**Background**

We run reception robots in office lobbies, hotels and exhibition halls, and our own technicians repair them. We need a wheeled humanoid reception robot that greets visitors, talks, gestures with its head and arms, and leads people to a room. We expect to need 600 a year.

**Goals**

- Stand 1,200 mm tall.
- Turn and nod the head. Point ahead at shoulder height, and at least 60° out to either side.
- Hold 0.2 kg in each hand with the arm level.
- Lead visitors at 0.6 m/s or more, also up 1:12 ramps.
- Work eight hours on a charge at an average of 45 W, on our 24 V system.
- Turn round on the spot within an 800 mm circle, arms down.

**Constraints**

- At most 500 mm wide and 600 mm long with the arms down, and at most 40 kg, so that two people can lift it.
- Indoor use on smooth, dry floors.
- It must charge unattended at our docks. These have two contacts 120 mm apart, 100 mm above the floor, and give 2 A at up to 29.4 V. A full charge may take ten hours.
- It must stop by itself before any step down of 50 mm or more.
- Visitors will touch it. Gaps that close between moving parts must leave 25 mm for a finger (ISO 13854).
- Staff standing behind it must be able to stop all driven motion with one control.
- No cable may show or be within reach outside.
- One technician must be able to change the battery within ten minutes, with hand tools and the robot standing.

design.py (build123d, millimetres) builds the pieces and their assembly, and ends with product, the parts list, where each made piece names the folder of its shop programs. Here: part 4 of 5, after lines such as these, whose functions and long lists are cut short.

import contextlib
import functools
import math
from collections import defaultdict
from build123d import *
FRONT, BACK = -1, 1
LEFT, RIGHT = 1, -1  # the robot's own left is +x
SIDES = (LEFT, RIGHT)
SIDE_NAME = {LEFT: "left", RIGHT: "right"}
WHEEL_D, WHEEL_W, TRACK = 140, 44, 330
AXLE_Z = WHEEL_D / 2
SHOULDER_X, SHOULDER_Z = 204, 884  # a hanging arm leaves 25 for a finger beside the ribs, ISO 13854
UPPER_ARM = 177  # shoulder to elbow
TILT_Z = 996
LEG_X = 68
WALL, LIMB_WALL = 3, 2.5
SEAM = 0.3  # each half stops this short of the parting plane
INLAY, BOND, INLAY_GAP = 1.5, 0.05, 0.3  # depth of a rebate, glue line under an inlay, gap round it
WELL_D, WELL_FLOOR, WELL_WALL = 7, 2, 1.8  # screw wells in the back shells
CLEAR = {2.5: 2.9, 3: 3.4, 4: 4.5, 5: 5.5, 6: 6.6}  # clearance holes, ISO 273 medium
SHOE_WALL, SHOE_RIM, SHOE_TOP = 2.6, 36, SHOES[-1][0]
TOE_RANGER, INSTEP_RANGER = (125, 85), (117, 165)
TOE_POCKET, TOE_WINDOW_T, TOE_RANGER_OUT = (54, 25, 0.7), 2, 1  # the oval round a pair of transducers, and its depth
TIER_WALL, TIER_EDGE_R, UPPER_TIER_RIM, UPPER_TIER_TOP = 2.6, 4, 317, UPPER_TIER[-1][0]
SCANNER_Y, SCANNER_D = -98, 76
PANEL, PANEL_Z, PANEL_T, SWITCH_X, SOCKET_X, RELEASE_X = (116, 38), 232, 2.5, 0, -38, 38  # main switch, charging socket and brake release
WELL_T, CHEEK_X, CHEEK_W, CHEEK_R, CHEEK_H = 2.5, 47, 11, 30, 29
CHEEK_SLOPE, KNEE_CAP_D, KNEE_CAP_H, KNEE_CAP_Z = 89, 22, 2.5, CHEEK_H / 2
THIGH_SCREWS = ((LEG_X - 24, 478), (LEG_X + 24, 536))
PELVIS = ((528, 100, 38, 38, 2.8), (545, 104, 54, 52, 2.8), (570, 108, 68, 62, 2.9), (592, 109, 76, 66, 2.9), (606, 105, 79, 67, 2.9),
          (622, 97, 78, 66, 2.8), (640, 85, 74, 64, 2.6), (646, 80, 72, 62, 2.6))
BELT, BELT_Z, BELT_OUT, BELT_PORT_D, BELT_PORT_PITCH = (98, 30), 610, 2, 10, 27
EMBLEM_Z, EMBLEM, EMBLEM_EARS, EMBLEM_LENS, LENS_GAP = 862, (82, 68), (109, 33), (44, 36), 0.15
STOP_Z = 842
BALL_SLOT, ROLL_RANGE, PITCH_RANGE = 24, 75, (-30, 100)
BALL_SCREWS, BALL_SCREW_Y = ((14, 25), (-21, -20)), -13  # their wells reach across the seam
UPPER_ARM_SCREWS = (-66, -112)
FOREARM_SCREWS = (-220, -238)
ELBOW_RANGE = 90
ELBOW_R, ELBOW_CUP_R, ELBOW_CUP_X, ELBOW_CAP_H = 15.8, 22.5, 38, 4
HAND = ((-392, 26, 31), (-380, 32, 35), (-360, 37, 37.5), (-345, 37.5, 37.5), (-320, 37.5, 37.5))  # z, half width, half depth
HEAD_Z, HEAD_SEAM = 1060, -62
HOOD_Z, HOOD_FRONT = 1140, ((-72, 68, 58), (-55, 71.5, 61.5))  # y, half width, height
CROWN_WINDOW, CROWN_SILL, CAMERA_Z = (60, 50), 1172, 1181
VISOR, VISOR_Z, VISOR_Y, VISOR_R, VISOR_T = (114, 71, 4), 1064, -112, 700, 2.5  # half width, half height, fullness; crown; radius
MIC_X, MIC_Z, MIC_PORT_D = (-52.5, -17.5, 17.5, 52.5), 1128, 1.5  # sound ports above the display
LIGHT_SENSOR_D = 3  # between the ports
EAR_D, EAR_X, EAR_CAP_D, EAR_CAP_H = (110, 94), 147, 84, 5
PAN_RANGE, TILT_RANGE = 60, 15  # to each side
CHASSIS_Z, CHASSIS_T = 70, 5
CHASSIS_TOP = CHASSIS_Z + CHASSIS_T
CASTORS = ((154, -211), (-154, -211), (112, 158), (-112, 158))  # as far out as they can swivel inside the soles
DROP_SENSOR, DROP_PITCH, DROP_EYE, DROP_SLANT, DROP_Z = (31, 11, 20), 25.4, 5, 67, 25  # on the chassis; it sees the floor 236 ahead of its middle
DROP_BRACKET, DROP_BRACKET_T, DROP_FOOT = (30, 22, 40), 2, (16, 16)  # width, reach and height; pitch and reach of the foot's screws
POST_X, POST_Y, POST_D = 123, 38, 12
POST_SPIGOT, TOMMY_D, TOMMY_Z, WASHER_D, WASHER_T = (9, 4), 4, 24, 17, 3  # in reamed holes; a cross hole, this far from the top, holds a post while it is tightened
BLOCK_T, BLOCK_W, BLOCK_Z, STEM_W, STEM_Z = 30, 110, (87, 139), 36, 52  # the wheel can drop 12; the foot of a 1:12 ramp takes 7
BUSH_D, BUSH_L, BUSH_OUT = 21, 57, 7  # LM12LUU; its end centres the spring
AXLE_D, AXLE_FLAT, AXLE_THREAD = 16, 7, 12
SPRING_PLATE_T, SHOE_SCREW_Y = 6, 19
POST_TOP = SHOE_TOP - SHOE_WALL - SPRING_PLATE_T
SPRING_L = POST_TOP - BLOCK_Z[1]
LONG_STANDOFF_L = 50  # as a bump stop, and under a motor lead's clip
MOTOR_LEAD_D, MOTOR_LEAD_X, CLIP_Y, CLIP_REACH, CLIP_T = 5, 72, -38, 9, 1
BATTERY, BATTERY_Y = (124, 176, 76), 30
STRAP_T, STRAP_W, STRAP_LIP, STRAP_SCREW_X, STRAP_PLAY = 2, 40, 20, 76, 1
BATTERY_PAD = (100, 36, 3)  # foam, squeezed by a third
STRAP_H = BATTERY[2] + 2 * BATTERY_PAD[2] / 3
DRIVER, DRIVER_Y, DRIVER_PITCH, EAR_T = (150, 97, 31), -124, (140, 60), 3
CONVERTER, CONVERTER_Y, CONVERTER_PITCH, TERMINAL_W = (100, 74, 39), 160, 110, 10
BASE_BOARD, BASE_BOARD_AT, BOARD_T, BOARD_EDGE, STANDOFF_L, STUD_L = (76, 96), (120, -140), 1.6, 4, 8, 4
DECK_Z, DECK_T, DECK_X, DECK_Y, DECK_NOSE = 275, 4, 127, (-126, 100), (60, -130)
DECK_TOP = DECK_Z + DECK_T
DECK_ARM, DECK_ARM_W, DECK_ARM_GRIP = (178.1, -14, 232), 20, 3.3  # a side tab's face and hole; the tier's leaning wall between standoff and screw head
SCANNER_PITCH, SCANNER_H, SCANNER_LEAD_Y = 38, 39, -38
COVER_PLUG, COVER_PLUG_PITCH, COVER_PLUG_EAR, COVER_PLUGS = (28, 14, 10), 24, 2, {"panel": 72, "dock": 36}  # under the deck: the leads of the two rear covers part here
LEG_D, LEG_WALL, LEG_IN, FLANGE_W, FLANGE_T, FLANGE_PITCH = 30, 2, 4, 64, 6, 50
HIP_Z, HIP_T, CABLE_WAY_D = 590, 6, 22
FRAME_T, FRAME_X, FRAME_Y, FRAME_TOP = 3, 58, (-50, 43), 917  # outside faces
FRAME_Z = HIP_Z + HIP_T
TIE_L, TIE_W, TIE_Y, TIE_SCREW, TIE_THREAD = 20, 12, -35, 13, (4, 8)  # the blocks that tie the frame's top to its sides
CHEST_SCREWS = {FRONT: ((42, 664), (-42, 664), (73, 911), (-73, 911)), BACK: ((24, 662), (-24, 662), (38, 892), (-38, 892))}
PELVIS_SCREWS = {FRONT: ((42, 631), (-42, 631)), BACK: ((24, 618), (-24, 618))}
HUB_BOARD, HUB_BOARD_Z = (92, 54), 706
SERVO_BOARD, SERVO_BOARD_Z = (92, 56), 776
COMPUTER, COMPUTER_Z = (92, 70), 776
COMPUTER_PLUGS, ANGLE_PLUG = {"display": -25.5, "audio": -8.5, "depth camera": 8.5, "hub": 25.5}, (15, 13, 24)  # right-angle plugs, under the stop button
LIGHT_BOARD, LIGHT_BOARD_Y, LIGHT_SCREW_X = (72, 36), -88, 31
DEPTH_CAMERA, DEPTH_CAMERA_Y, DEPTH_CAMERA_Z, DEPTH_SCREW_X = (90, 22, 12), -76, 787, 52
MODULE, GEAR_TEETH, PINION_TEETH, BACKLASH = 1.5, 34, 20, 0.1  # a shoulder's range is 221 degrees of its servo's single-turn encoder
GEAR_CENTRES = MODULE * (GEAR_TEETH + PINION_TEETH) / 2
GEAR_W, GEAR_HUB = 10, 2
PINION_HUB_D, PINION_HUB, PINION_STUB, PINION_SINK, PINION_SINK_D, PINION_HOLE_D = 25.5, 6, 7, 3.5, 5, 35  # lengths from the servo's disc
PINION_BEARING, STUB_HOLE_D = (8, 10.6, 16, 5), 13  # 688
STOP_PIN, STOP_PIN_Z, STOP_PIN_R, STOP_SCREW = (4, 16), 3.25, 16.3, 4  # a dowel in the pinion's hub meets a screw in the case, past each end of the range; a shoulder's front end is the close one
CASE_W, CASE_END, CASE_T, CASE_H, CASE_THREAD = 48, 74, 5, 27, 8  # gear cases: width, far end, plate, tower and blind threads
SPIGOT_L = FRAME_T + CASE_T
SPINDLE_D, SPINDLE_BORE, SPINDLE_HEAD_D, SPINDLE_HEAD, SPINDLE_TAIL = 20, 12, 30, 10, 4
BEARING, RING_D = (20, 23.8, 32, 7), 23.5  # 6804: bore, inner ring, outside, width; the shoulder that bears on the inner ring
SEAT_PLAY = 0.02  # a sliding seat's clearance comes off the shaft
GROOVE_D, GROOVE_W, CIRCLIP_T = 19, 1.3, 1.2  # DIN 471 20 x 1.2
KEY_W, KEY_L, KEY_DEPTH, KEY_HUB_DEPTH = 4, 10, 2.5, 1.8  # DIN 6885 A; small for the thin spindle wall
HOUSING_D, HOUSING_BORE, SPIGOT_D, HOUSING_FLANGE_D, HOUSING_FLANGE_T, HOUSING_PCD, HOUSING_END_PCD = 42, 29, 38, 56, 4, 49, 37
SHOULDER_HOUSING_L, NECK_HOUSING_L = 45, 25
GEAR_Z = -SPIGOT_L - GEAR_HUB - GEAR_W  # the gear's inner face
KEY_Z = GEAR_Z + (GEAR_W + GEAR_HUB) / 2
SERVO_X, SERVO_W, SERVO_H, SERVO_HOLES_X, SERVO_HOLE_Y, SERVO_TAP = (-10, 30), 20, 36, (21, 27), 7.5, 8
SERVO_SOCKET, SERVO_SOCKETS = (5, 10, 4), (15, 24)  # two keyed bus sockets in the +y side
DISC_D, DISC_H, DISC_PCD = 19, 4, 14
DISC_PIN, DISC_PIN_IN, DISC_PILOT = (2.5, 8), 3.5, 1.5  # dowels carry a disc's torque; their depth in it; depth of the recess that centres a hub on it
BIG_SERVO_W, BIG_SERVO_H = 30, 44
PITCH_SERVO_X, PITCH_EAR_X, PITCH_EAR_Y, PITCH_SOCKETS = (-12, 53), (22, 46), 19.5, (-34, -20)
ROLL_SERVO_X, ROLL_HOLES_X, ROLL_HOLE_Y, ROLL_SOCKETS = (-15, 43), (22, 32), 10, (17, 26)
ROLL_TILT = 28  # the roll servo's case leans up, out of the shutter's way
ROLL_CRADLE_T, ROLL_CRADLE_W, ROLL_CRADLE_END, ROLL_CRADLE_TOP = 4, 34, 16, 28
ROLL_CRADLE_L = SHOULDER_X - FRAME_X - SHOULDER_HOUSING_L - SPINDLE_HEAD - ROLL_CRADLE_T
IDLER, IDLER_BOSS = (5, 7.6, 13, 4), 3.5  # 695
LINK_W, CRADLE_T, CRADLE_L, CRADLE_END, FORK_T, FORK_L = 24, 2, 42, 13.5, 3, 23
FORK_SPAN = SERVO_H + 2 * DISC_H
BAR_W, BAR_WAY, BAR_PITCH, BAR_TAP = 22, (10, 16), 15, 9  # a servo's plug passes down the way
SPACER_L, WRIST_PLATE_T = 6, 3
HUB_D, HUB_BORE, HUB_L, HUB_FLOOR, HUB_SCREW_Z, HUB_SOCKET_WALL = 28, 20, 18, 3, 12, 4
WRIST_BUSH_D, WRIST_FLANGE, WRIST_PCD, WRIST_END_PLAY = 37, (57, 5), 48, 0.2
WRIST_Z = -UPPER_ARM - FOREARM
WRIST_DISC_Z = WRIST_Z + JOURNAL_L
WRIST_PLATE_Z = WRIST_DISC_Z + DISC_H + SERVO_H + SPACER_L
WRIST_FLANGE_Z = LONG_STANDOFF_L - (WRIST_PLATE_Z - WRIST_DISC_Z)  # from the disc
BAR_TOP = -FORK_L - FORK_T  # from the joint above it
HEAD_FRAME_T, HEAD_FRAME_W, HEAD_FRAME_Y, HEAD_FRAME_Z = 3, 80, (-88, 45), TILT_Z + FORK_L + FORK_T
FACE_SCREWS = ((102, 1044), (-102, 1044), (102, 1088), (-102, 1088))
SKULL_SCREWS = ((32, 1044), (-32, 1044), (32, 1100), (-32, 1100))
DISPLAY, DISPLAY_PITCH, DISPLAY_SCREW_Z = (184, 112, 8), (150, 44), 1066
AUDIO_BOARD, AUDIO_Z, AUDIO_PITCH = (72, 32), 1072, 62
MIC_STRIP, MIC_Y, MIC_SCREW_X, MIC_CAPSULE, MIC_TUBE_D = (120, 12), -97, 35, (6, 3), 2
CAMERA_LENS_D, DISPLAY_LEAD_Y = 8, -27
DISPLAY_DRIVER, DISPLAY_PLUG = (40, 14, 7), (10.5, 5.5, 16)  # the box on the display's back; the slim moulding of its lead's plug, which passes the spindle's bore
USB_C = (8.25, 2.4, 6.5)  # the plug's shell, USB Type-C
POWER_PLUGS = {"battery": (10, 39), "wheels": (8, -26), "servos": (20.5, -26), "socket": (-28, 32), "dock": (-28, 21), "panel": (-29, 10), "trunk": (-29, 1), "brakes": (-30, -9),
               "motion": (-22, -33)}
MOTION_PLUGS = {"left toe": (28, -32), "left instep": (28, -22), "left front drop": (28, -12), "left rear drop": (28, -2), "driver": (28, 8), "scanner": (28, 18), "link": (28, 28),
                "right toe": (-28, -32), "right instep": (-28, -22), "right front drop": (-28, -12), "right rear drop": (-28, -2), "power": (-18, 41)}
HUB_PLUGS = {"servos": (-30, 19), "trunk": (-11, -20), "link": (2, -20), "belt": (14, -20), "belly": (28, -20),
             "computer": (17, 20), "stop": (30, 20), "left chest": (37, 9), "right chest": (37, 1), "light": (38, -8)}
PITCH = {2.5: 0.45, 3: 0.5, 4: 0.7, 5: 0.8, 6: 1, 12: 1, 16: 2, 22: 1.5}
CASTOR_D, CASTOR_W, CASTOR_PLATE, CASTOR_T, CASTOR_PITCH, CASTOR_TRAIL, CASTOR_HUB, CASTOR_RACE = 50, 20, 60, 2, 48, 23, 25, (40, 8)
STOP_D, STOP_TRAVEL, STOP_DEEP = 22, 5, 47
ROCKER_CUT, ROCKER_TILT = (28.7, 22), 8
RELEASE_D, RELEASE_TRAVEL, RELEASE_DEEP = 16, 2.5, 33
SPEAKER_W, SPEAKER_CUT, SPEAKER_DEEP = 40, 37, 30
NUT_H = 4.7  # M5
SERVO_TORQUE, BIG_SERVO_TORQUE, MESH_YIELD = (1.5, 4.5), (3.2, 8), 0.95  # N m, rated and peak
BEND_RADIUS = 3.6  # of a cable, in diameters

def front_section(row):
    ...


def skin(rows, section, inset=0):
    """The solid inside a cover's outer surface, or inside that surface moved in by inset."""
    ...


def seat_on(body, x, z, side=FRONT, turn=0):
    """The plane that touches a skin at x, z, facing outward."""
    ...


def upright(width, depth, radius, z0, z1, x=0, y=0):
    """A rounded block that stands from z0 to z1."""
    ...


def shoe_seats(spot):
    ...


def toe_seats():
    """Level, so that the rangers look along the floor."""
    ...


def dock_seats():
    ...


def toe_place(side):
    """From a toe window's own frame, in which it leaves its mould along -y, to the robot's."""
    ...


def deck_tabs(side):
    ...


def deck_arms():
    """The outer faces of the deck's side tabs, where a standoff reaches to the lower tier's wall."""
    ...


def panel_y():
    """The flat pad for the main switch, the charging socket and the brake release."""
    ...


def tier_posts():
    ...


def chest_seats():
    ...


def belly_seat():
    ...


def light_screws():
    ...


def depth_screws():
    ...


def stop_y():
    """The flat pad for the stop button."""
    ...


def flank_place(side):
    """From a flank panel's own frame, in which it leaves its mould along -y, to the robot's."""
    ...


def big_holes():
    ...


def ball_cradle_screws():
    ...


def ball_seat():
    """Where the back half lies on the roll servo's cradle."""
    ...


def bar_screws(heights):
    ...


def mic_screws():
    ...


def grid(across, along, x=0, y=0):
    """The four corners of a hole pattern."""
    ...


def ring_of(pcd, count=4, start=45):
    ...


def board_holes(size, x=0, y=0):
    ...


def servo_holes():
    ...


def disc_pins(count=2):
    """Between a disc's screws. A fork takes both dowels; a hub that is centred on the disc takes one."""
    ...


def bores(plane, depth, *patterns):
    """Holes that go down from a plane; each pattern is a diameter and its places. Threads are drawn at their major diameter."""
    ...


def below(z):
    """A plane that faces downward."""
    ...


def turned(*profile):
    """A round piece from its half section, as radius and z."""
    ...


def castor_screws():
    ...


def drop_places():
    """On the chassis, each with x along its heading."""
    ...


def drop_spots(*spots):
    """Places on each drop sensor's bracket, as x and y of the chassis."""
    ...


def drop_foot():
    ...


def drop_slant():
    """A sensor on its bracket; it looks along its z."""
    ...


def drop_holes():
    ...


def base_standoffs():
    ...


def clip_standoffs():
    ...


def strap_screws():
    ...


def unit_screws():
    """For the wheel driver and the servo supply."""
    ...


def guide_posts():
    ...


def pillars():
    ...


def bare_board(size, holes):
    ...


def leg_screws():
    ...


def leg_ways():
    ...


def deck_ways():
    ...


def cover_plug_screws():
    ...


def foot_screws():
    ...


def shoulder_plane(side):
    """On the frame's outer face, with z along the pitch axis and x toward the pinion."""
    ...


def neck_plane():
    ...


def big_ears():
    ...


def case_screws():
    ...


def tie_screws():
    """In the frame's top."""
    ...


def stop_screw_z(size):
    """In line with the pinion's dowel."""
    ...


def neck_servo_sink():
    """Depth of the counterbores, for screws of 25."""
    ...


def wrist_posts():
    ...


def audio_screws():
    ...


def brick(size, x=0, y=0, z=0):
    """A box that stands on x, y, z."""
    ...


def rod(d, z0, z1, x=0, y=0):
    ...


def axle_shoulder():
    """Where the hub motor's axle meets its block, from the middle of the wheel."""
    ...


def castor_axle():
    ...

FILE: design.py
def servo_case(ends, width, height, screw, holes, sockets):
    """With tapped holes in both faces, two sockets in one side, and a boss for the idler bearing opposite the disc."""
    face = height / 2
    with BuildPart() as case:
        add(upright(ends[1] - ends[0], width, 3, -face, face, sum(ends) / 2))
        add(rod(IDLER[1] - 0.2, -face - IDLER_BOSS, -face))
        threads = bores(Plane.XY.offset(face), SERVO_TAP, (screw, holes), (6.05, [(0, 0)])) + bores(below(-face), SERVO_TAP, (screw, holes))
        add(threads + bores(below(-face - IDLER_BOSS), SERVO_TAP, (5, [(0, 0)])), mode=Mode.SUBTRACT)
        with BuildSketch(Plane.XZ.offset(-width / 2)):
            with Locations(*[(x, 0) for x in sockets]):
                Rectangle(*SERVO_SOCKET[:2])
        extrude(amount=SERVO_SOCKET[2], mode=Mode.SUBTRACT)
    return case.part


def make_servo_case():
    return servo_case(SERVO_X, SERVO_W, SERVO_H, 2.5, servo_holes(), SERVO_SOCKETS)


def make_roll_servo_case():
    """Its end is round about the output."""
    r = BIG_SERVO_W / 2
    with BuildPart() as case:
        add(servo_case(ROLL_SERVO_X, BIG_SERVO_W, BIG_SERVO_H, 3, big_holes(), ROLL_SOCKETS))
        with BuildSketch():
            Rectangle(2 * r, 4 * r, align=(Align.MAX, Align.CENTER))
            Circle(r, mode=Mode.SUBTRACT)
        extrude(amount=BIG_SERVO_H, both=True, mode=Mode.SUBTRACT)
    return case.part


def make_servo_disc():
    """The output, from the face of the case."""
    with BuildPart() as disc:
        add([rod(DISC_D, 0.1, DISC_H), rod(6 - SEAT_PLAY, -SERVO_TAP + 0.1, DISC_H)])
        add(bores(Plane.XY.offset(DISC_H), DISC_H, (2.5, ring_of(DISC_PCD)), (DISC_PIN[0] + SEAT_PLAY, disc_pins())), mode=Mode.SUBTRACT)
    return disc.part


def make_pitch_servo_case():
    """It lies below z = 0, with its ears in that face and its sockets in the far end."""
    with BuildPart() as case:
        add(upright(PITCH_SERVO_X[1] - PITCH_SERVO_X[0], BIG_SERVO_W, 3, -BIG_SERVO_H, 0, sum(PITCH_SERVO_X) / 2))
        add(upright(PITCH_EAR_X[1] - PITCH_EAR_X[0] + 8, 2 * PITCH_EAR_Y + 8, 3, -EAR_T, 0, sum(PITCH_EAR_X) / 2))
        add(bores(Plane.XY, EAR_T, (CLEAR[3], big_ears())) + bores(Plane.XY, SERVO_TAP, (6.05, [(0, 0)])), mode=Mode.SUBTRACT)
        with BuildSketch(Plane.YZ.offset(PITCH_SERVO_X[1])):
            with Locations(*[(0, z) for z in PITCH_SOCKETS]):
                Rectangle(*SERVO_SOCKET[1::-1])
        extrude(amount=-SERVO_SOCKET[2], mode=Mode.SUBTRACT)
    return case.part


def make_computer():
    """With the right-angle plugs of its four leads in their sockets"""
    with BuildPart() as computer:
        add(bare_board(COMPUTER, board_holes(COMPUTER)))
        add([brick((40, 40, 14), z=BOARD_T), brick((68, 12, 8), 0, COMPUTER[1] / 2 - 6, BOARD_T)])  # heat sink, sockets
        add([brick(ANGLE_PLUG, x, (COMPUTER[1] + ANGLE_PLUG[1]) / 2, BOARD_T + 8 - ANGLE_PLUG[2]) for x in COMPUTER_PLUGS.values()])
        with Locations((0, 0, BOARD_T + 14)), GridLocations(5, 0, 7, 1):
            Box(3, 40, 20, mode=Mode.SUBTRACT)
    return computer.part


def make_depth_camera():
    """Looks along +z from its mounting plate."""
    holes = [(x, z - DEPTH_CAMERA_Z) for x, z in depth_screws()]
    with BuildPart() as camera:
        add([upright(2 * DEPTH_SCREW_X + 10, 30, 3, -2, 0, 0, -4), upright(*DEPTH_CAMERA[:2], 6, 0, DEPTH_CAMERA[2])])
        add(bores(Plane.XY, 2, (CLEAR[3], holes)) + bores(Plane.XY.offset(DEPTH_CAMERA[2]), 1, (9, [(x, 0) for x in (-25, 0, 25)])), mode=Mode.SUBTRACT)
    return camera.part


def make_display():
    """Its back lies on z = 0."""
    with BuildPart() as display:
        add([brick(DISPLAY), brick(DISPLAY_DRIVER, z=-DISPLAY_DRIVER[2])])
        with BuildSketch(Plane.XY.offset(-DISPLAY_DRIVER[2])):  # socket
            SlotOverall(*USB_C[:2])
        extrude(amount=USB_C[2], mode=Mode.SUBTRACT)
        add(bores(Plane.XY.offset(5), 5, (3, grid(*DISPLAY_PITCH, 0, DISPLAY_SCREW_Z - VISOR_Z))), mode=Mode.SUBTRACT)
    return display.part


def make_display_plug():
    """The head's end of the display lead; its shell points along +z."""
    with BuildPart() as plug:
        for (width, thickness, length), way in ((DISPLAY_PLUG, -1), (USB_C, 1)):
            with BuildSketch():
                SlotOverall(width, thickness)
            extrude(amount=way * length)
    return plug.part


def make_audio_board():
    with BuildPart() as board:
        add(bare_board(AUDIO_BOARD, [(side * AUDIO_PITCH / 2, 0) for side in SIDES]))
        add([brick((10, 10, 1.2), z=BOARD_T)] + [brick((48, 6, 6), 0, side * (AUDIO_BOARD[1] / 2 - 3), BOARD_T) for side in SIDES])
    return board.part


def make_microphones():
    """Four capsules in rubber boots, which seal on the face's tubes, and a light sensor; the board's front lies on z = 0."""
    with BuildPart() as strip:
        add(Pos(0, 0, -BOARD_T) * bare_board(MIC_STRIP, [(x, 0) for x, _ in mic_screws()]))
        add([rod(MIC_CAPSULE[0], 0, MIC_CAPSULE[1], x) for x in MIC_X] + [rod(LIGHT_SENSOR_D, 0, 2), brick((14, 5, 6), z=-6 - BOARD_T)])
    return strip.part


def make_camera():
    """Its lens ends at z = 0."""
    with BuildPart() as camera:
        add([rod(CAMERA_LENS_D, -6, 0), brick((36, 10, BOARD_T), z=-6 - BOARD_T), brick((10, 5, 4), z=-10 - BOARD_T)])
    return camera.part


def make_speaker():
    """In a sealed cup, which keeps its sound out of the head."""
    r = SPEAKER_CUT / 2 - 0.6
    with BuildPart() as speaker:
        add(upright(SPEAKER_W, SPEAKER_W, 3.5, 0, 0.8))
        add(turned((0, -SPEAKER_DEEP), (r - 1, -SPEAKER_DEEP), (r, 0), (r, 0.8), (19.5, 0.8), (19.5, 2), (0, 2)))
        add(Solid.make_cone(5, r - 3, 6, Plane.XY.offset(-4)), mode=Mode.SUBTRACT)
    return speaker.part


# ======================================================================== Putting it together

UP, DOWN, AHEAD, BEHIND, ACROSS = Vector(0, 0, 1), Vector(0, 0, -1), Vector(0, -1, 0), Vector(0, 1, 0), Vector(1, 0, 0)
HERE = Location()
places, bodies, benches = defaultdict(list), defaultdict(list, base=[]), [[]]
joins, joints, drives, couples, stops, springs, rolling, tools = ([] for _ in range(8))


def at(point, z=UP, x=None):
    return Plane(origin=point, x_dir=x, z_dir=z).location


def axis_of(place, local=UP):
    return Plane(place).from_local_coords(local) - place.position


def numbers(vector):
    return [round(v, 3) for v in vector]


def step(names, moves):
    """One step of the order; moves lead from the piece's place outward."""
    way = {"path": [numbers(move) for move in moves]} if len(moves) > 1 else {"from": numbers(moves[0].normalized()), "travel": round(moves[0].length)} if moves else {}
    benches[-1].append({"put": names, **way})


def unit(parts, *moves):
    """Copies that go in together; each part is a name, a place and a body."""
    names = []
    for name, place, body in parts:
        places[name].append(place)
        names.append(f"{name}-{len(places[name])}")
        bodies[body].append(names[-1])
    step(names, moves)
    return names


def put(name, place, body, *moves, **joined):
    """One copy, joined as the keywords say, such as glue=other."""
    [copy] = unit([(name, place, body)], *moves)
    joins.extend([copy, other, kind] for kind, other in joined.items())
    return copy


def pattern(name, face, spots, body, travel=30):
    """Screws or other copies on a face, which come in along its z."""
    return unit([(name, face * Pos(spot), body) for spot in spots], axis_of(face) * travel)


def from_behind(name, y, spots, body):
    """Screws whose heads bear at y, at places given as x and z."""
    return pattern(name, at((0, y, 0), BEHIND, ACROSS), [(x, -z) for x, z in spots], body)


@contextlib.contextmanager
def group(name, *moves):
    """What is built on a bench of its own, and then goes in as one."""
    benches.append([])
    yield
    steps = benches.pop()
    benches[-1].append({"group": name, "steps": steps})
    step(["@" + name], moves)


def joint(name, kind, on, moves, place, axis, limits=None, **more):
    joints.append({"name": name, "type": kind, "on": on, "moves": moves, "at": numbers(place.position), "axis": numbers(axis), **({"range": list(limits)} if limits else {}), **more})


def drive(name, motor, rated, peak, speed, **more):
    """The controller keeps a driven joint within its range."""
    drives.append({"joint": name, "by": motor, "rated": rated, "peak": peak, "speed": speed, **more})


def geared(torques):
    return [round(torque * GEAR_TEETH / PINION_TEETH * MESH_YIELD, 1) for torque in torques]


def fit_post_screws(face, spots, travel):
    pattern("Washer M6", face, spots, "base", travel)
    pattern("Thread lock screw M6x16", face * Pos(0, 0, WASHER_T), spots, "base", travel)


def fit_wheel(side):
    name = SIDE_NAME[side]
    block_body, wheel_body = f"{name} suspension", f"{name} wheel"
    hub, posts = at((side * TRACK / 2, 0, AXLE_Z), side * ACROSS, DOWN), [(side * POST_X, end * POST_Y) for end in SIDES]
    with group(f"{name} wheel unit", UP * 160):
        block = put("Wheel block", Pos(side * POST_X, 0, AXLE_Z), block_body)
        for x, y in posts:
            put("Ball bush", Pos(x, y, BLOCK_Z[1] + BUSH_OUT - BUSH_L), block_body, UP * 70, glue=block)  # with retaining compound
        motor = unit([("Hub motor stator", hub, block_body), ("Hub motor wheel", hub, wheel_body)], side * ACROSS * 70)
        put("Thread lock axle nut", hub * Pos(0, 0, axle_shoulder() - BLOCK_T - 8), block_body, -side * ACROSS * 30)
        pattern("Thread lock set screw", at((side * POST_X, 0, AXLE_Z - AXLE_FLAT - 10), DOWN), [(0, 0)], block_body)
    for copy, (x, y) in zip(pattern("Spring", Pos(0, 0, BLOCK_Z[1]), posts, "base", 80), posts):
        springs.append({"copy": copy, "from": [block_body, [x, y, BLOCK_Z[1]]], "to": ["base", [x, y, POST_TOP]]})
    with group(f"{name} spring plate", UP * 80):
        put("Spring plate", Pos(side * POST_X, 0, POST_TOP), "base")
        [bump_stop] = pattern("Long standoff", at((side * POST_X, 0, POST_TOP), DOWN), [(0, 0)], "base")
    fit_post_screws(Pos(0, 0, POST_TOP + SPRING_PLATE_T), posts, 30)
    travel = (CHASSIS_TOP - BLOCK_Z[0], round(SPRING_L - LONG_STANDOFF_L, 1))
    joint(block_body, "slide", "base", block_body, Pos(side * POST_X, 0, AXLE_Z), UP, travel, holds_by="load")  # the floor holds it against its springs
    stops.extend({"joint": block_body, "at": end, "between": [block, other]} for end, other in zip(travel, ("Chassis-1", bump_stop)))
    joint(wheel_body, "hinge", block_body, wheel_body, hub, ACROSS)
    # From 0.7 m/s it stops in 187, of which 70 pass in 0.1 s of reaction (207 on a floor of friction 0.5), and it sees an edge 258 before a castor.
    # It backs at 0.2 m/s, stops in 30, and sees an edge 171 before a castor.
    drive(wheel_body, motor, 2.5, 6, 570, brake=True)
    rolling.append([wheel_body, motor[1]])


def fit_chassis():
    top, under = Pos(0, 0, CHASSIS_TOP), at((0, 0, CHASSIS_Z), DOWN, -ACROSS)
    put("Chassis", Pos(0, 0, CHASSIS_Z), "base")
    for k, (x, y) in enumerate(CASTORS, 1):
        place, fork, wheel = at((x, y, CHASSIS_Z), UP, AHEAD), f"castor {k} swivel", f"castor {k} wheel"
        parts = unit([("Castor plate", place, "base"), ("Castor fork", place, fork), ("Castor wheel", place, wheel)], DOWN * 30)
        joint(fork, "hinge", "base", fork, place, UP)
        joint(wheel, "hinge", fork, wheel, place * castor_axle(), ACROSS)
        rolling.append([wheel, parts[2]])
    pattern("Thread lock screw M5x8", under * Pos(0, 0, CASTOR_T), castor_screws(), "base", 80)
    for k, place in enumerate(drop_places(), 1):
        with group(f"drop sensor {k}", UP * 60):
            put("Drop bracket", place, "base")
            put("Drop sensor", place * drop_slant(), "base", axis_of(place, AHEAD) * 30)
            flank = place * drop_slant() * at((0, -DROP_SENSOR[1] / 2, 0), AHEAD, ACROSS)
            pattern("Patch lock button screw M3x16", flank, [(x, z) for x, _, z in drop_holes()], "base")
    pattern("Patch lock button screw M3x6", top * Pos(0, 0, DROP_BRACKET_T), drop_spots(*drop_foot()), "base", 60)
    pattern("Guide post", top, guide_posts(), "base")
    fit_post_screws(under, guide_posts(), 90)
    pattern("Standoff", top, base_standoffs(), "base")
    for name, side in (("Power board", LEFT), ("Motion board", RIGHT)):
        put(name, top * Pos(side * BASE_BOARD_AT[0], BASE_BOARD_AT[1], STANDOFF_L), "base", UP * 130)
    pattern("Patch lock button screw M3x6", top * Pos(0, 0, STANDOFF_L + BOARD_T), base_standoffs(), "base")
    for side in SIDES:
        fit_wheel(side)
    put("Wheel driver", top * Pos(0, DRIVER_Y), "base", UP * 140)
    put("Servo supply", top * Pos(0, CONVERTER_Y), "base", UP * 140)
    pattern("Patch lock button screw M4x8", top * Pos(0, 0, EAR_T), unit_screws(), "base")
    pattern("Long standoff", top, clip_standoffs(), "base")
    for spot, turn in zip(clip_standoffs(), (0, 180)):
        put("Cable clip", top * Pos(*spot, LONG_STANDOFF_L) * Rot(0, 0, turn), "base", UP * 30)
    pattern("Patch lock button screw M3x6", top * Pos(0, 0, LONG_STANDOFF_L + 2 * CLIP_T), clip_standoffs(), "base")
    put("Battery", top * Pos(0, BATTERY_Y), "base", UP * 140)
    with group("battery strap", UP * 140):
        strap = put("Battery strap", top * Pos(0, BATTERY_Y), "base")
        put("Battery pad", top * Pos(0, BATTERY_Y, STRAP_H - BATTERY_PAD[2]), "base", DOWN * 90, glue=strap)
    pattern("Patch lock button screw M4x8", top * Pos(0, 0, STRAP_T), strap_screws(), "base")
    pattern("Pillar", top, pillars(), "base", 140)
    pattern("Thread lock screw M6x16", under, pillars(), "base", 90)


def fit_ranger(seat, shell, *moves):
    put("Ultrasonic ranger", seat.location, "base", -seat.z_dir * 20, *moves, glue=shell)  # with hot melt


def fit_shoes():
    with group("shoes", UP * 10, AHEAD * 280):
        cover = put("Shoe cover", HERE, "base")
        put("Shoe lug", HERE, "base", BEHIND * 240, glue=cover)
        for side, toe, instep in zip(SIDES, toe_seats(), shoe_seats(INSTEP_RANGER)):
            name = SIDE_NAME[side]
            put(f"Toe window {name}", toe_place(side), "base", toe.z_dir * 80, glue=cover)
            put(f"Toe bumper {name}", HERE, "base", AHEAD * 80, glue=cover)
            put(f"Corner bumper {name}", HERE, "base", (AHEAD + side * ACROSS) * 80, glue=cover)
            fit_ranger(toe.offset(TOE_RANGER_OUT), cover, DOWN * 200)
            fit_ranger(instep, cover, DOWN * 200)
        put("Shoe sole", HERE, "base", DOWN * 30, glue=cover)
    with group("heel", UP * 10, BEHIND * 220):
        cover = put("Heel cover", HERE, "base")
        put("Heel lug", HERE, "base", AHEAD * 220, glue=cover)
        for dock in dock_seats():
            put("Dock contact", dock.location, "base", dock.z_dir * 40)
            for count in (1, 2):  # the lead's ring terminal, which lies between the two nuts, is left off
                put("Nut M5", dock.offset(-SHOE_WALL - BOND - count * NUT_H).location, "base", -dock.z_dir * 20, AHEAD * 200)
        put("Heel sole", HERE, "base", DOWN * 30, glue=cover)
    pattern("Patch lock button screw M4x8", Pos(0, 0, SHOE_TOP + BOND), grid(2 * POST_X, 2 * SHOE_SCREW_Y), "base")


def fit_pedestal():
    top, under = Pos(0, 0, DECK_TOP), at((0, 0, DECK_Z), DOWN, -ACROSS)
    with group("deck", UP * 60):
        deck = put("Deck", Pos(0, 0, DECK_Z), "base")
        joins.extend([bush, deck, "press"] for bush in pattern("Large cable bush", under, deck_ways(), "base", 50))
        put("Laser scanner", top * Pos(0, SCANNER_Y), "base", UP * 30)
        pattern("Patch lock screw M3x8", under, grid(SCANNER_PITCH, SCANNER_PITCH, 0, SCANNER_Y), "base", 50)
        pattern("Cover plug", under, [(0, y) for y in COVER_PLUGS.values()], "base", 60)
        pattern("Patch lock button screw M3x6", under * Pos(0, 0, COVER_PLUG_EAR), cover_plug_screws(), "base", 60)
        for side in SIDES:
            with group(f"{SIDE_NAME[side]} leg", UP * 330):  # MIG welded in a jig
                tube = put("Leg tube", top * Pos(side * LEG_X, 0, FLANGE_T - LEG_IN), "base")
                put("Leg flange", top * Pos(side * LEG_X, 0), "base", DOWN * 20, weld=tube)
                put("Leg flange", Pos(side * LEG_X, 0, HIP_Z - FLANGE_T), "base", UP * 20, weld=tube)
                put("Thigh lug", at((side * LEG_X, -LEG_D / 2, (THIGH_SCREWS[0][1] + THIGH_SCREWS[1][1]) / 2), AHEAD, ACROSS), "base", AHEAD * 30, weld=tube)
        pattern("Thread lock screw M6x10", under, leg_screws(), "base", 50)
        for seat in deck_arms():
            put("Standoff", seat.location, "base", seat.z_dir * 30)
        pattern("Tier post", top, tier_posts(), "base", 330)
        pattern("Patch lock button screw M4x10", under, tier_posts(), "base", 50)
    pattern("Thread lock screw M6x16", top, pillars(), "base")
    with group("upper tier", UP * 300):
        tier = put("Upper tier", HERE, "base")
        put("Scanner window", HERE, "base", DOWN * 30, glue=tier)
    knee_wells = [put(f"Knee well {SIDE_NAME[side]}", Pos(side * LEG_X, 0, UPPER_TIER_TOP), "base", UP * 190) for side in SIDES]
    pattern("Patch lock button screw M4x10", Pos(0, 0, UPPER_TIER_TOP + WELL_T), tier_posts(), "base")
    for side, well in zip(SIDES, knee_wells):
        put("Knee collar", Pos(side * LEG_X, 0, UPPER_TIER_TOP + WELL_T), "base", UP * 190, glue=well)
        for turn in (0, 180):
            face = Pos(side * LEG_X, 0, UPPER_TIER_TOP + 1) * Rot(0, 0, turn) * Pos(CHEEK_X + CHEEK_W / 2, 0) * Rot(0, CHEEK_SLOPE, 0)
            put("Knee cap", face * Pos(-KNEE_CAP_Z, 0), "base", axis_of(face) * 5, AHEAD * 160, glue=well)

def fit_lower_tier():
    """Last of all, as its halves are the first to come off for service."""
    with group("lower tier front", AHEAD * 320):
        tier = put("Lower tier front", HERE, "base")
        put("Ankle band", HERE, "base", AHEAD * 120, glue=tier)
    for seat in deck_arms():
        put("Patch lock button screw M3x8", seat.offset(STANDOFF_L + DECK_ARM_GRIP).location, "base", seat.z_dir * 50)
    with group("lower tier back", BEHIND * 240):
        tier = put("Lower tier back", HERE, "base")
        switch, socket, release = (at((x, panel_y(), PANEL_Z), BEHIND, ACROSS) for x in (SWITCH_X, SOCKET_X, RELEASE_X))
        pivot = switch * Pos(0, 0, 1.1)
        housing, _ = unit([("Main switch housing", switch, "base"), ("Main switch rocker", pivot * Rot(0, ROCKER_TILT, 0), "rocker")], BEHIND * 40)
        joins.append([housing, tier, "snap"])
        joint("main switch", "hinge", "base", "rocker", pivot, axis_of(pivot, BEHIND), (-2 * ROCKER_TILT, 0))
        put("Charging socket", socket, "base", BEHIND * 40)
        put("Charging socket nut", socket * Pos(0, 0, -PANEL_T - 4.3), "base", AHEAD * 150)
        unit([("Brake release body", release, "base"), ("Brake release button", release, "brake release")], BEHIND * 50)
        put("Brake release nut", release * Pos(0, 0, -PANEL_T - 3), "base", AHEAD * 150)
        joint("brake release", "slide", "base", "brake release", release, AHEAD, (0, RELEASE_TRAVEL))
    from_behind("Patch lock button screw M3x6", DECK_Y[1] + WELL_FLOOR, deck_tabs(BACK), "base")


def fit_bearing(name, place, seat, outer, inner, move):
    rings = unit([(f"{name} outer ring", place, outer), (f"{name} inner ring", place, inner)], move)
    joins.append([rings[0], seat, "press"])
    return rings[1]


def fit_case(name, size, plane, seat_z, *moves):
    """A gear case with the bearing for its pinion's stub."""
    with group(f"{name} gear case", *moves):
        case = put(f"{size} gear case", plane.location, "base")
        return fit_bearing("Pinion bearing", plane.location * Pos(GEAR_CENTRES, 0, seat_z - PINION_BEARING[3]), case, "base", f"{name} pinion", plane.z_dir * 40)


def fit_spindle(name, size, plane, length, body):
    """A housing with its spindle and two bearings on the frame, and the gear on the spindle's tail. Both rings are tight, so the bearings have C3 clearance."""
    face, out = plane.location, plane.z_dir
    with group(f"{name} spindle", out * 110):
        housing = put(f"{size} housing", face, "base")
        ring = fit_bearing("Bearing", face * Pos(0, 0, length - BEARING[3]), housing, "base", body, out * 20)
        spindle = put(f"{size} spindle", face, body, out * (length + 30), press=ring)
        joins.append([fit_bearing("Bearing", face * Pos(0, 0, -SPIGOT_L), housing, "base", body, -out * 30), spindle, "press"])
        put("Key", face * at((SPINDLE_D / 2 - KEY_DEPTH, 0, KEY_Z), ACROSS, UP), body, plane.x_dir * 40)
    pattern("Patch lock screw M3x12", face * Pos(0, 0, HOUSING_FLANGE_T), ring_of(HOUSING_PCD), "base", 100)
    gear = put("Gear", face * Pos(0, 0, GEAR_Z), body, -out * 24, AHEAD * 140)
    put("Circlip", face * Pos(0, 0, GEAR_Z - CIRCLIP_T), body, -out * 14, AHEAD * 140)
    return gear


def fit_disc_pins(face, count, seat, body):
    """Dowels that are pressed through a piece into the servo's disc under it."""
    joins.extend([pin, seat, "press"] for pin in pattern("Disc pin", face * Pos(0, 0, -DISC_PIN_IN), disc_pins(count), body, 45))


def fit_pinion(name, disc):
    """The pinion on a servo's disc. Its dowel points away from the stop screw where the encoder reads half a turn."""
    body, place = f"{name} pinion", disc * Pos(0, 0, DISC_H)
    pinion = put("Pinion", place, body, axis_of(disc) * 20)
    fit_disc_pins(place, 1, pinion, body)
    pattern("Patch lock screw M2.5x16", place * Pos(0, 0, PINION_HUB + GEAR_W - PINION_SINK), ring_of(DISC_PCD), body)
    put("Stop pin", place * at((STOP_PIN_R - STOP_PIN[1], 0, STOP_PIN_Z), ACROSS), body, axis_of(place, ACROSS) * 30, press=pinion)
    return pinion


def fit_stop_screw(size, plane):
    put("Thread lock screw M4x20", plane.location * at((CASE_END, 0, stop_screw_z(size)), ACROSS), "base", plane.x_dir * 30)


def mesh(name, pinion, gear):
    couples.append({"follows": f"{name} pinion", "drive": name, "ratio": -GEAR_TEETH / PINION_TEETH, "between": [pinion, gear]})


def servo(place, body, output):
    return [("Servo case", place, body), ("Servo disc", place * Pos(0, 0, SERVO_H / 2), output)]


def fit_frame():
    plate = put("Hip plate", Pos(0, 0, HIP_Z), "base", UP * 30)
    joins.extend([bush, plate, "press"] for bush in pattern("Large cable bush", Pos(0, 0, FRAME_Z), leg_ways(), "base"))
    pattern("Thread lock screw M6x12", Pos(0, 0, FRAME_Z), leg_screws(), "base")
    put("Chest frame", HERE, "base", UP * 30)
    pattern("Thread lock screw M5x8", Pos(0, 0, FRAME_Z + FRAME_T), foot_screws(), "base")
    for side in SIDES:
        put("Frame tie", at((side * (FRAME_X - FRAME_T), TIE_Y, FRAME_TOP - FRAME_T), UP, side * ACROSS), "base", (DOWN - side * ACROSS) * 5, AHEAD * 60)
        put("Patch lock button screw M4x10", at((side * FRAME_X, TIE_Y, FRAME_TOP - FRAME_T - TIE_W / 2), side * ACROSS), "base", side * ACROSS * 40)
    pattern("Patch lock button screw M4x10", Pos(0, 0, FRAME_TOP), tie_screws(), "base")
    for name, y, z, way, size in (("Hub board", FRAME_Y[1] - FRAME_T, HUB_BOARD_Z, AHEAD, HUB_BOARD), ("Servo board", FRAME_Y[1] - FRAME_T, SERVO_BOARD_Z, AHEAD, SERVO_BOARD),
                                  ("Computer", FRAME_Y[1], COMPUTER_Z, BEHIND, COMPUTER)):
        face = at((0, y, z), way, UP.cross(way))
        pattern("Standoff", face, board_holes(size), "base")
        put(name, face * Pos(0, 0, STANDOFF_L), "base", way * 20, *([UP * 30, way * 110] if way == AHEAD else []))
        pattern("Patch lock button screw M3x6", face * Pos(0, 0, STANDOFF_L + BOARD_T), board_holes(size), "base")


def fit_shoulder_drives():
    half_tooth = 180 / PINION_TEETH  # turns a gap toward the gear, and lets the dowel stop the arm at 102 degrees forward
    for side in SIDES:
        name, shoulder, plane = f"{SIDE_NAME[side]} shoulder pitch", f"{SIDE_NAME[side]} shoulder", shoulder_plane(side)
        place = plane.location * Pos(GEAR_CENTRES, 0, 0) * Rot(180, 0, 0)
        disc, ears = place * Rot(0, 0, 180 + side * half_tooth), plane.location * Pos(GEAR_CENTRES, 0, EAR_T)
        ring = fit_case(name, "Shoulder", plane, GEAR_Z - 1, -plane.z_dir * 25, AHEAD * 140)
        with group(f"{name} servo", plane.z_dir * 180):
            motor = unit([("Shoulder servo case", place, "base"), ("Shoulder servo disc", disc, f"{name} pinion")])
            pinion = fit_pinion(name, disc)
        joins.append([ring, pinion, "press"])
        gear = fit_spindle(name, "Shoulder", plane, SHOULDER_HOUSING_L, shoulder)
        pattern("Patch lock button screw M3x12", ears, big_ears()[:2], "base", 100)
        pattern("Patch lock button screw M3x6", ears, big_ears()[2:], "base", 100)
        fit_stop_screw("Shoulder", plane)
        mesh(name, pinion, gear)
        joint(name, "hinge", "base", shoulder, Pos(side * SHOULDER_X, 0, SHOULDER_Z), -ACROSS, PITCH_RANGE)
        joint(f"{name} pinion", "hinge", "base", f"{name} pinion", place, -ACROSS)
        drive(name, motor, *geared(BIG_SERVO_TORQUE), 60)


def pan_servo():
    return at((0, -GEAR_CENTRES, FRAME_TOP - FRAME_T - CASE_H - SERVO_H / 2), UP, AHEAD)


def fit_neck_drive():
    plane, place = neck_plane(), pan_servo()
    ring = fit_case("head pan", "Neck", plane, -FRAME_T, DOWN * 5, AHEAD * 120)
    pattern("Patch lock button screw M3x8", plane.location, case_screws(), "base")
    gear = fit_spindle("head pan", "Neck", plane, NECK_HOUSING_L, "neck")
    disc = place * Pos(0, 0, SERVO_H / 2) * Rot(0, 0, 180 + 180 / PINION_TEETH)
    with group("pan servo", DOWN * 32, AHEAD * 100):
        motor = unit([("Servo case", place, "base"), ("Servo disc", disc, "head pan pinion")])
        pinion = fit_pinion("head pan", disc)
    joins.append([ring, pinion, "press"])
    pattern("Patch lock screw M2.5x25", plane.location * Pos(GEAR_CENTRES, 0, -FRAME_T - neck_servo_sink()), servo_holes(), "base", 50)
    fit_stop_screw("Neck", plane)
    mesh("head pan", pinion, gear)
    joint("head pan", "hinge", "base", "neck", plane.location, UP, (-PAN_RANGE, PAN_RANGE))
    joint("head pan pinion", "hinge", "base", "head pan pinion", place, UP)
    drive("head pan", motor, *geared(SERVO_TORQUE), 60)


def fit_trunk_shells():
    with group("pelvis front", AHEAD * 330):
        pelvis = put("Pelvis front", HERE, "base")
        eye = seat_on(skin(PELVIS, front_section), BELT_PORT_PITCH, BELT_Z).origin.Y - 1
        put("Belt sensor", at((0, eye, BELT_Z), AHEAD, ACROSS), "base", BEHIND * 100, glue=pelvis)
    with group("chest", AHEAD * 330):
        chest = put("Chest", HERE, "base")
        for seat in (*chest_seats(), belly_seat()):
            fit_ranger(seat, chest, BEHIND * 110)
        put("Light board", at((0, LIGHT_BOARD_Y, EMBLEM_Z), AHEAD, ACROSS), "base", BEHIND * 110)
        from_behind("Tapping screw 2.9x9.5", LIGHT_BOARD_Y, light_screws(), "base")
        put("Depth camera", at((0, DEPTH_CAMERA_Y, DEPTH_CAMERA_Z), AHEAD, ACROSS), "base", BEHIND * 110)
        from_behind("Tapping screw 2.9x9.5", DEPTH_CAMERA_Y + 2, depth_screws(), "base")
        for name in ("Chest stripe", "Chest window", "Belly frame", "Belly panel"):
            put(name, HERE, "base", AHEAD * 70, glue=chest)
        with group("emblem", AHEAD * 30):
            bezel = put("Emblem bezel", HERE, "base")
            put("Emblem lens", HERE, "base", AHEAD * 20, glue=bezel)
        joins.append([bezel, chest, "glue"])
        for side in SIDES:
            put(f"Flank panel {SIDE_NAME[side]}", flank_place(side), "base", (AHEAD + side * ACROSS) * 80, glue=chest)
    from_behind("Tapping screw 2.9x13", FRAME_Y[0] + FRAME_T, PELVIS_SCREWS[FRONT] + CHEST_SCREWS[FRONT], "base")
    put("Pelvis back", HERE, "base", BEHIND * 260)
    with group("back", BEHIND * 260):
        put("Back", HERE, "base")
        button = at((0, stop_y(), STOP_Z), BEHIND, ACROSS)
        unit([("Stop button body", button, "base"), ("Stop button head", button, "stop button")], BEHIND * 30)
        put("Stop button nut", button * Pos(0, 0, -WALL - 6), "base", AHEAD * 100)
        put("Stop button contacts", button, "base", AHEAD * 100)
        joint("stop button", "slide", "base", "stop button", button, AHEAD, (0, STOP_TRAVEL))
    from_behind("Patch lock button screw M3x6", FRAME_Y[1] + WELL_FLOOR, PELVIS_SCREWS[BACK] + CHEST_SCREWS[BACK], "base")
    for side in SIDES:
        put(f"Thigh front {SIDE_NAME[side]}", HERE, "base", AHEAD * 330)
        put(f"Thigh back {SIDE_NAME[side]}", HERE, "base", BEHIND * 260)
        from_behind("Tapping screw 2.9x13", WELL_FLOOR - LEG_D / 2, [(side * x, z) for x, z in THIGH_SCREWS], "base")


def fit_cradle(name, place, length, screw, body):
    """A cradle on the spindle or bar behind it."""
    away = axis_of(place, -ACROSS)
    cradle, base = put(name, place, body, away * 30), place * at((length, 0, 0), -ACROSS, UP)
    put("Cable bush", base, body, away * 70, press=cradle)
    pattern(screw, base, grid(BAR_PITCH, BAR_PITCH), body, 70)


def fit_cradled_servo(place, body, output):
    fit_cradle("Servo cradle", place, CRADLE_L, "Patch lock screw M3x8", body)
    motor = unit(servo(place, body, output), axis_of(place, -ACROSS) * 50)
    for turn in (0, 180):
        pattern("Patch lock button screw M2.5x6", place * Rot(turn, 0, 0) * Pos(0, 0, SERVO_H / 2 + CRADLE_T), servo_holes(), body)
    return motor


def fit_roll_servo(place, body, output):
    """Two of its screws at the back go in later, through the ball."""
    fit_cradle("Roll cradle", place, ROLL_CRADLE_L, "Patch lock button screw M3x10", body)
    case = place * Rot(0, 0, ROLL_TILT)
    motor = unit([("Roll servo case", case, body), ("Roll servo disc", place * Pos(0, 0, BIG_SERVO_H / 2) * Rot(0, 0, 90), output)], axis_of(place, -ACROSS) * 80)
    for turn in (0, 180):
        face = case * Rot(turn, 0, 0) * Pos(0, 0, BIG_SERVO_H / 2 + ROLL_CRADLE_T)
        pattern("Patch lock button screw M3x10", face, big_holes()[2:] if axis_of(face).Y > 0 else big_holes(), body)
    return motor


def fit_fork(name, place, body, *moves):
    fork, base = put(name, place, body, *moves), place * at((FORK_L, 0, 0), -ACROSS, UP)
    put("Cable bush", base, body, axis_of(base) * 50, press=fork)
    return fork, base


def close_fork(place, fork, body, on, servo_h=SERVO_H):
    """Dowels and screws the fork to the disc, and gives it its idler bearing."""
    idler = place * Rot(180, 0, 0) * Pos(0, 0, servo_h / 2 + IDLER_BOSS)
    fit_disc_pins(place * Pos(0, 0, servo_h / 2 + DISC_H), 2, fork, body)
    pattern("Patch lock button screw M2.5x6", place * Pos(0, 0, servo_h / 2 + DISC_H + FORK_T), ring_of(DISC_PCD), body)
    fit_bearing("Idler", idler, fork, body, on, axis_of(idler) * 30)
    pattern("Patch lock button screw M5x10", idler * Pos(0, 0, IDLER[3]), [(0, 0)], on)


def fit_arm(side):
    name = SIDE_NAME[side]
    shoulder, upper, fore, hand = (f"{name} {link}" for link in ("shoulder", "upper arm", "forearm", "hand"))
    out, centre, ports = side * ACROSS, Pos(side * SHOULDER_X, 0, SHOULDER_Z), grid(BAR_PITCH, BAR_PITCH)
    roll_cradle, roll_fork = centre * at((0, 0, 0), side * BEHIND, -out), centre * at((0, 0, 0), side * BEHIND, DOWN)
    elbow = centre * Pos(0, 0, -UPPER_ARM)
    elbow_servo, elbow_fork = elbow * at((0, 0, 0), -ACROSS, UP), elbow * at((0, 0, 0), -ACROSS, DOWN)
    plate, wrist = centre * at((0, 0, WRIST_PLATE_Z), UP, BEHIND), centre * at((0, 0, WRIST_DISC_Z), DOWN, BEHIND)

    def screws_through_bar(heights, body):
        from_behind("Tapping screw 2.9x32", BAR_W / 2 + WELL_FLOOR, [(side * SHOULDER_X + x, SHOULDER_Z + z) for x, z in heights], body)

    end = shoulder_plane(side).location * Pos(0, 0, SHOULDER_HOUSING_L)
    put("Shoulder collar", end, "base", out * 120)
    pattern("Patch lock button screw M2.5x6", end * Pos(0, 0, 2), ring_of(HOUSING_END_PCD, 2, 0), "base")
    roll_motor = fit_roll_servo(roll_cradle, shoulder, upper)
    with group(f"{name} arm", axis_of(roll_cradle * Rot(0, 0, ROLL_TILT), -ACROSS) * 140):
        bar = put("Upper arm bar", centre * Pos(0, 0, BAR_TOP), upper)
        put("Shoulder shutter", centre * at((0, 0, 0), UP, out), upper, UP * 30, glue=bar)
        upper_fork, base = fit_fork("Shoulder fork", roll_fork, upper, UP * 30)
        pattern("Patch lock screw M3x8", base, ports, upper, 50)
        elbow_motor = fit_cradled_servo(elbow_servo, upper, fore)
        put("Elbow band", elbow, upper, DOWN * 40, glue=elbow_motor[0])  # with a dab of hot melt, which lets go when the servo is changed
        with group(f"{name} forearm links", DOWN * 60):
            put("Forearm bar", elbow * Pos(0, 0, BAR_TOP), fore)
            put("Wrist plate", plate, fore, DOWN * 20)
            pattern("Patch lock screw M3x8", plate * Rot(180, 0, 0), ports, fore)
            pattern("Spacer", plate * Rot(180, 0, 0), servo_holes(), fore)
            wrist_motor = unit(servo(wrist * Pos(0, 0, -FORK_SPAN / 2), fore, hand), DOWN * 30)
            pattern("Patch lock screw M2.5x16", plate * Pos(0, 0, WRIST_PLATE_T), servo_holes(), fore, 90)
            fit_disc_pins(wrist, 1, put("Wrist hub", wrist, hand, DOWN * 20), hand)
            pattern("Patch lock button screw M2.5x6", wrist * Pos(0, 0, HUB_FLOOR), ring_of(DISC_PCD), hand)
            pattern("Long standoff", plate * Rot(180, 0, 0), wrist_posts(), fore, 60)
            put("Wrist bush", wrist, fore, DOWN * 40)  # the hub centres it before its screws are tightened
            pattern("Patch lock button screw M3x10", wrist * Pos(0, 0, WRIST_FLANGE_Z + WRIST_FLANGE[1]), wrist_posts(), fore, 40)
            fore_fork, base = fit_fork("Servo fork", elbow_fork, fore, UP * 30)
            pattern("Patch lock screw M3x8", base, ports, fore, 50)
        close_fork(elbow_fork, fore_fork, fore, upper)
        palm = put(f"Hand {name}", centre, hand, DOWN * 40)
        for way in (AHEAD, BEHIND):
            put("Patch lock screw M3x8", centre * at(UP * (WRIST_Z - HUB_SCREW_Z) + way * (HUB_D / 2 + HUB_SOCKET_WALL - 0.4), way), hand, way * 30)
        for way in (out, -out):
            cup = put("Elbow cup", elbow * at(way * (FORK_SPAN / 2 + FORK_T), way), fore, way * 40, glue=fore_fork)
            put("Elbow cap", elbow * at(way * ELBOW_CUP_X, way), fore, way * 20, glue=cup)
    close_fork(roll_fork, upper_fork, upper, shoulder, BIG_SERVO_H)
    # The elbow's and the wrist's leads come from the chest, and are plugged in before the shells cover their sockets.
    put("Upper arm front", centre, upper, AHEAD * 330)
    put("Upper arm back", centre, upper, BEHIND * 260)
    screws_through_bar(bar_screws(UPPER_ARM_SCREWS), upper)
    put(f"Forearm front {name}", centre, fore, AHEAD * 330)
    put(f"Forearm back {name}", centre, fore, BEHIND * 260)
    screws_through_bar([(side * x, z) for x, z in bar_screws(FOREARM_SCREWS)], fore)
    put(f"Shoulder ball front {name}", centre, shoulder, AHEAD * 330)
    put(f"Shoulder ball back {name}", centre, shoulder, BEHIND * 260)
    from_behind("Patch lock button screw M3x12", ball_seat() + WELL_FLOOR, [(side * (SHOULDER_X + x), SHOULDER_Z + z) for x, z in ball_cradle_screws()], shoulder)
    from_behind("Tapping screw 2.9x9.5", BALL_SCREW_Y + WELL_FLOOR, [(side * (SHOULDER_X + x), SHOULDER_Z + z) for x, z in BALL_SCREWS], shoulder)

    # The shoulder pitch's stop, at 102 degrees, leaves 29 between a forearm bent by 90 degrees and the turned head
    for axis, on, moves, place, way, limits, *motor in (("shoulder roll", shoulder, upper, centre, side * AHEAD, (0, ROLL_RANGE), roll_motor, *BIG_SERVO_TORQUE, 60),
                                                       ("elbow", upper, fore, elbow, -ACROSS, (0, ELBOW_RANGE), elbow_motor, *SERVO_TORQUE, 90),
                                                       ("wrist", fore, hand, wrist, UP, (-90, 90), wrist_motor, *SERVO_TORQUE, 90)):
        joint(f"{name} {axis}", "hinge", on, moves, place, way, limits)
        drive(f"{name} {axis}", *motor)
    tools.append({"on": palm, "at": [side * SHOULDER_X, 0, SHOULDER_Z + HAND[0][0]], "payload_kg": 0.2})


def fit_head():
    end = neck_plane().location * Pos(0, 0, NECK_HOUSING_L)
    tilt_servo, tilt_fork = at((0, 0, TILT_Z), ACROSS, DOWN), at((0, 0, TILT_Z), ACROSS, UP)
    put("Neck bowl", Pos(end.position), "base", UP * 40)
    pattern("Patch lock button screw M2.5x6", end * Pos(0, 0, 2), ring_of(HOUSING_END_PCD, 2, 0), "base")
    motor = fit_cradled_servo(tilt_servo, "neck", "head")
    with group("head", UP * 110):
        frame = put("Head frame", HERE, "head")
        put("Large cable bush", Pos(0, DISPLAY_LEAD_Y, HEAD_FRAME_Z + HEAD_FRAME_T), "head", UP * 30, press=frame)
        fork, base = fit_fork("Servo fork", tilt_fork, "head", DOWN * 20)
        pattern("Patch lock button screw M3x6", base, grid(BAR_PITCH, BAR_PITCH), "head", 50)
        screen = at((0, HEAD_FRAME_Y[0], VISOR_Z), AHEAD, ACROSS)
        display = put("Display", screen, "head", AHEAD * 30)
        from_behind("Patch lock button screw M3x6", HEAD_FRAME_Y[0] + HEAD_FRAME_T, grid(*DISPLAY_PITCH, 0, DISPLAY_SCREW_Z), "head")
        from_behind("Standoff", HEAD_FRAME_Y[1], audio_screws(), "head")
        put("Audio board", at((0, HEAD_FRAME_Y[1] + STANDOFF_L, AUDIO_Z), BEHIND, ACROSS), "head", BEHIND * 20)
        from_behind("Patch lock button screw M3x6", HEAD_FRAME_Y[1] + STANDOFF_L + BOARD_T, audio_screws(), "head")
        with group("face", AHEAD * 70):
            face = put("Face shell", HERE, "head")
            window = at((0, HOOD_FRONT[0][0] + INLAY, CROWN_SILL), AHEAD, ACROSS)
            put("Crown window", window, "head", AHEAD * 50, glue=face)
            put("Camera", window * Pos(0, CAMERA_Z - CROWN_SILL, -SEAM), "head", BEHIND * 30, glue=face)
            put("Microphone board", at((0, MIC_Y, MIC_Z), AHEAD, ACROSS), "head", BEHIND * 60)
            from_behind("Tapping screw 2.9x6.5", MIC_Y + BOARD_T, mic_screws(), "head")
            put("Visor window", HERE, "head", AHEAD * 30, glue=face)
        from_behind("Tapping screw 2.9x9.5", HEAD_FRAME_Y[0] + HEAD_FRAME_T, FACE_SCREWS, "head")
    close_fork(tilt_fork, fork, "head", "neck")
    put("Display plug", screen * Pos(0, 0, -DISPLAY_DRIVER[2]), "head", BEHIND * 60, UP * 150, press=display)
    with group("skull", BEHIND * 320):
        skull = put("Skull", HERE, "head")
        for side in SIDES:
            out = side * ACROSS
            ring = put(f"Ear {SIDE_NAME[side]}", HERE, "head", out * 40, glue=skull)
            put("Speaker", at(out * EAR_X + UP * HEAD_Z, out, BEHIND), "head", out * 40, glue=ring)
            put("Ear cap", at(out * EAR_X + UP * HEAD_Z, out, BEHIND), "head", out * 20, glue=ring)
    from_behind("Patch lock button screw M3x6", HEAD_FRAME_Y[1] + WELL_FLOOR, SKULL_SCREWS, "head")
    joint("head tilt", "hinge", "neck", "head", tilt_servo, ACROSS, (-TILT_RANGE, TILT_RANGE))
    drive("head tilt", motor, *SERVO_TORQUE, 45)


def copies(name, piece):
    return [place * piece for place in places[name]]


def made(name, material, finish, **more):
    return name, {"folder": name.lower().replace(" ", "_"), "material": material, "finish": finish, **more}


def bought(name, material, finish, grams, *threads):
    return {"bought": name, "material": material, "finish": finish, "grams": grams, **({"threads": [thread for some in threads for thread in some]} if threads else {})}


def thread(d, z0, z1, spots=((0, 0),), male=False, pitch=None):
    return [{"male": male, "d": d, "pitch": pitch or PITCH[d], "from": [round(x, 3), round(y, 3), z0], "to": [round(x, 3), round(y, 3), z1]} for x, y in spots]


def servo_threads(screw, height, holes):
    """In both faces of a case, and in its idler boss."""
    face = height / 2
    return *(thread(screw, side * face, side * (face - SERVO_TAP), holes) for side in SIDES), thread(5, -face - IDLER_BOSS, SERVO_TAP - face - IDLER_BOSS)


WHITE, BLACK, STEEL = "#f4f0ea plastic", "#121214 plastic", "mild steel S235"
HUB_MOTOR = "hub motor wheel 140 x 44 with rubber tyre, brushless, 24 V 60 W, 2.5 N m rated, 6 N m peak at 6.5 A, with encoder and spring-applied brake 24 V 7 W, 2.5 N m"
CASTOR = "swivel castor, top plate 60 x 60, 50 x 20 rubber, 40 kg"
SERVO_OUTPUT = "12-bit magnetic encoder, 5 A sockets, disc 19 with four M2.5 and two 2.5 dowel holes on 14"
SERVO = f"serial bus servo 40 x 20 x 40, 12 V, metal gears 345:1, 1.5 N m rated at 1.4 A, 4.5 N m stall at 4 A, {SERVO_OUTPUT}"
BIG_SERVO = f"12 V, metal gears 280:1, 3.2 N m rated at 1.9 A, 8 N m stall at 4.5 A, {SERVO_OUTPUT}"
PITCH_SERVO = f"flange-mount serial bus servo 65 x 47 x 48, {BIG_SERVO}, ears with four 3.4 holes on 24 x 39"
ROLL_SERVO = f"double-shaft serial bus servo 58 x 30 x 51.5, {BIG_SERVO}, four M3 in each face, M5 idler boss"
MAIN_SWITCH = "snap-in rocker switch, two poles, 24 V DC 16 A"
SOCKET = "charging socket for a 5.5 x 2.5 barrel plug, 30 V 5 A, with nut"
RELEASE = "panel push button 16 mm, momentary, flush, 30 V 3 A, with nut"
STOP_BUTTON = "mushroom emergency stop button for a 22 mm hole, latching, one NC contact 24 V 3 A"


# ======================================================================== Cables, all

def cable(d, *runs, finish="black rubber"):
    """A cable along straight runs with rounded corners. Each run is a body and the corners that it carries."""
    corners = [(body, Vector(point)) for body, *points in runs for point in points]
    legs = [b - a for (_, a), (_, b) in zip(corners, corners[1:])]
    through = [(*corners[0], legs[0])]
    for k, (before, after) in enumerate(zip(legs, legs[1:]), 1):
        body, corner = corners[k]
        room = min(before.length * (0.48 if k > 1 else 0.95), after.length * (0.48 if k < len(legs) - 1 else 0.95))
        reach = min(BEND_RADIUS * d * math.tan(math.radians(before.get_angle(after) / 2)), room)
        through += [(body, corner - before.normalized() * reach, before), (body, corner + after.normalized() * reach, after)]
    through.append((*corners[-1], legs[-1]))
    return {"d": d, "finish": finish, "through": [[body, [round(v, 1) for v in point], numbers(way.normalized())] for body, point, way in through]}


def base_plug(side, spot, z):
    """A plug on the power board (left) or the motion board (right), and the corner above it at z."""
    x, y = side * BASE_BOARD_AT[0] + spot[0], BASE_BOARD_AT[1] + spot[1]
    return (x, y, CHASSIS_TOP + STANDOFF_L + BOARD_T), (x, y, z)


def power_plug(name, z):
    return base_plug(LEFT, POWER_PLUGS[name], z)


def motion_plug(name, z):
    return base_plug(RIGHT, MOTION_PLUGS[name], z)


def web_plug(spot, height, y):
    """A plug on a board in the chest, and the corner in front of it at y."""
    return (spot[0], FRAME_Y[1] - FRAME_T - STANDOFF_L - BOARD_T, height + spot[1]), (spot[0], y, height + spot[1])


def hub_plug(name, y=0):
    return web_plug(HUB_PLUGS[name], HUB_BOARD_Z, y)
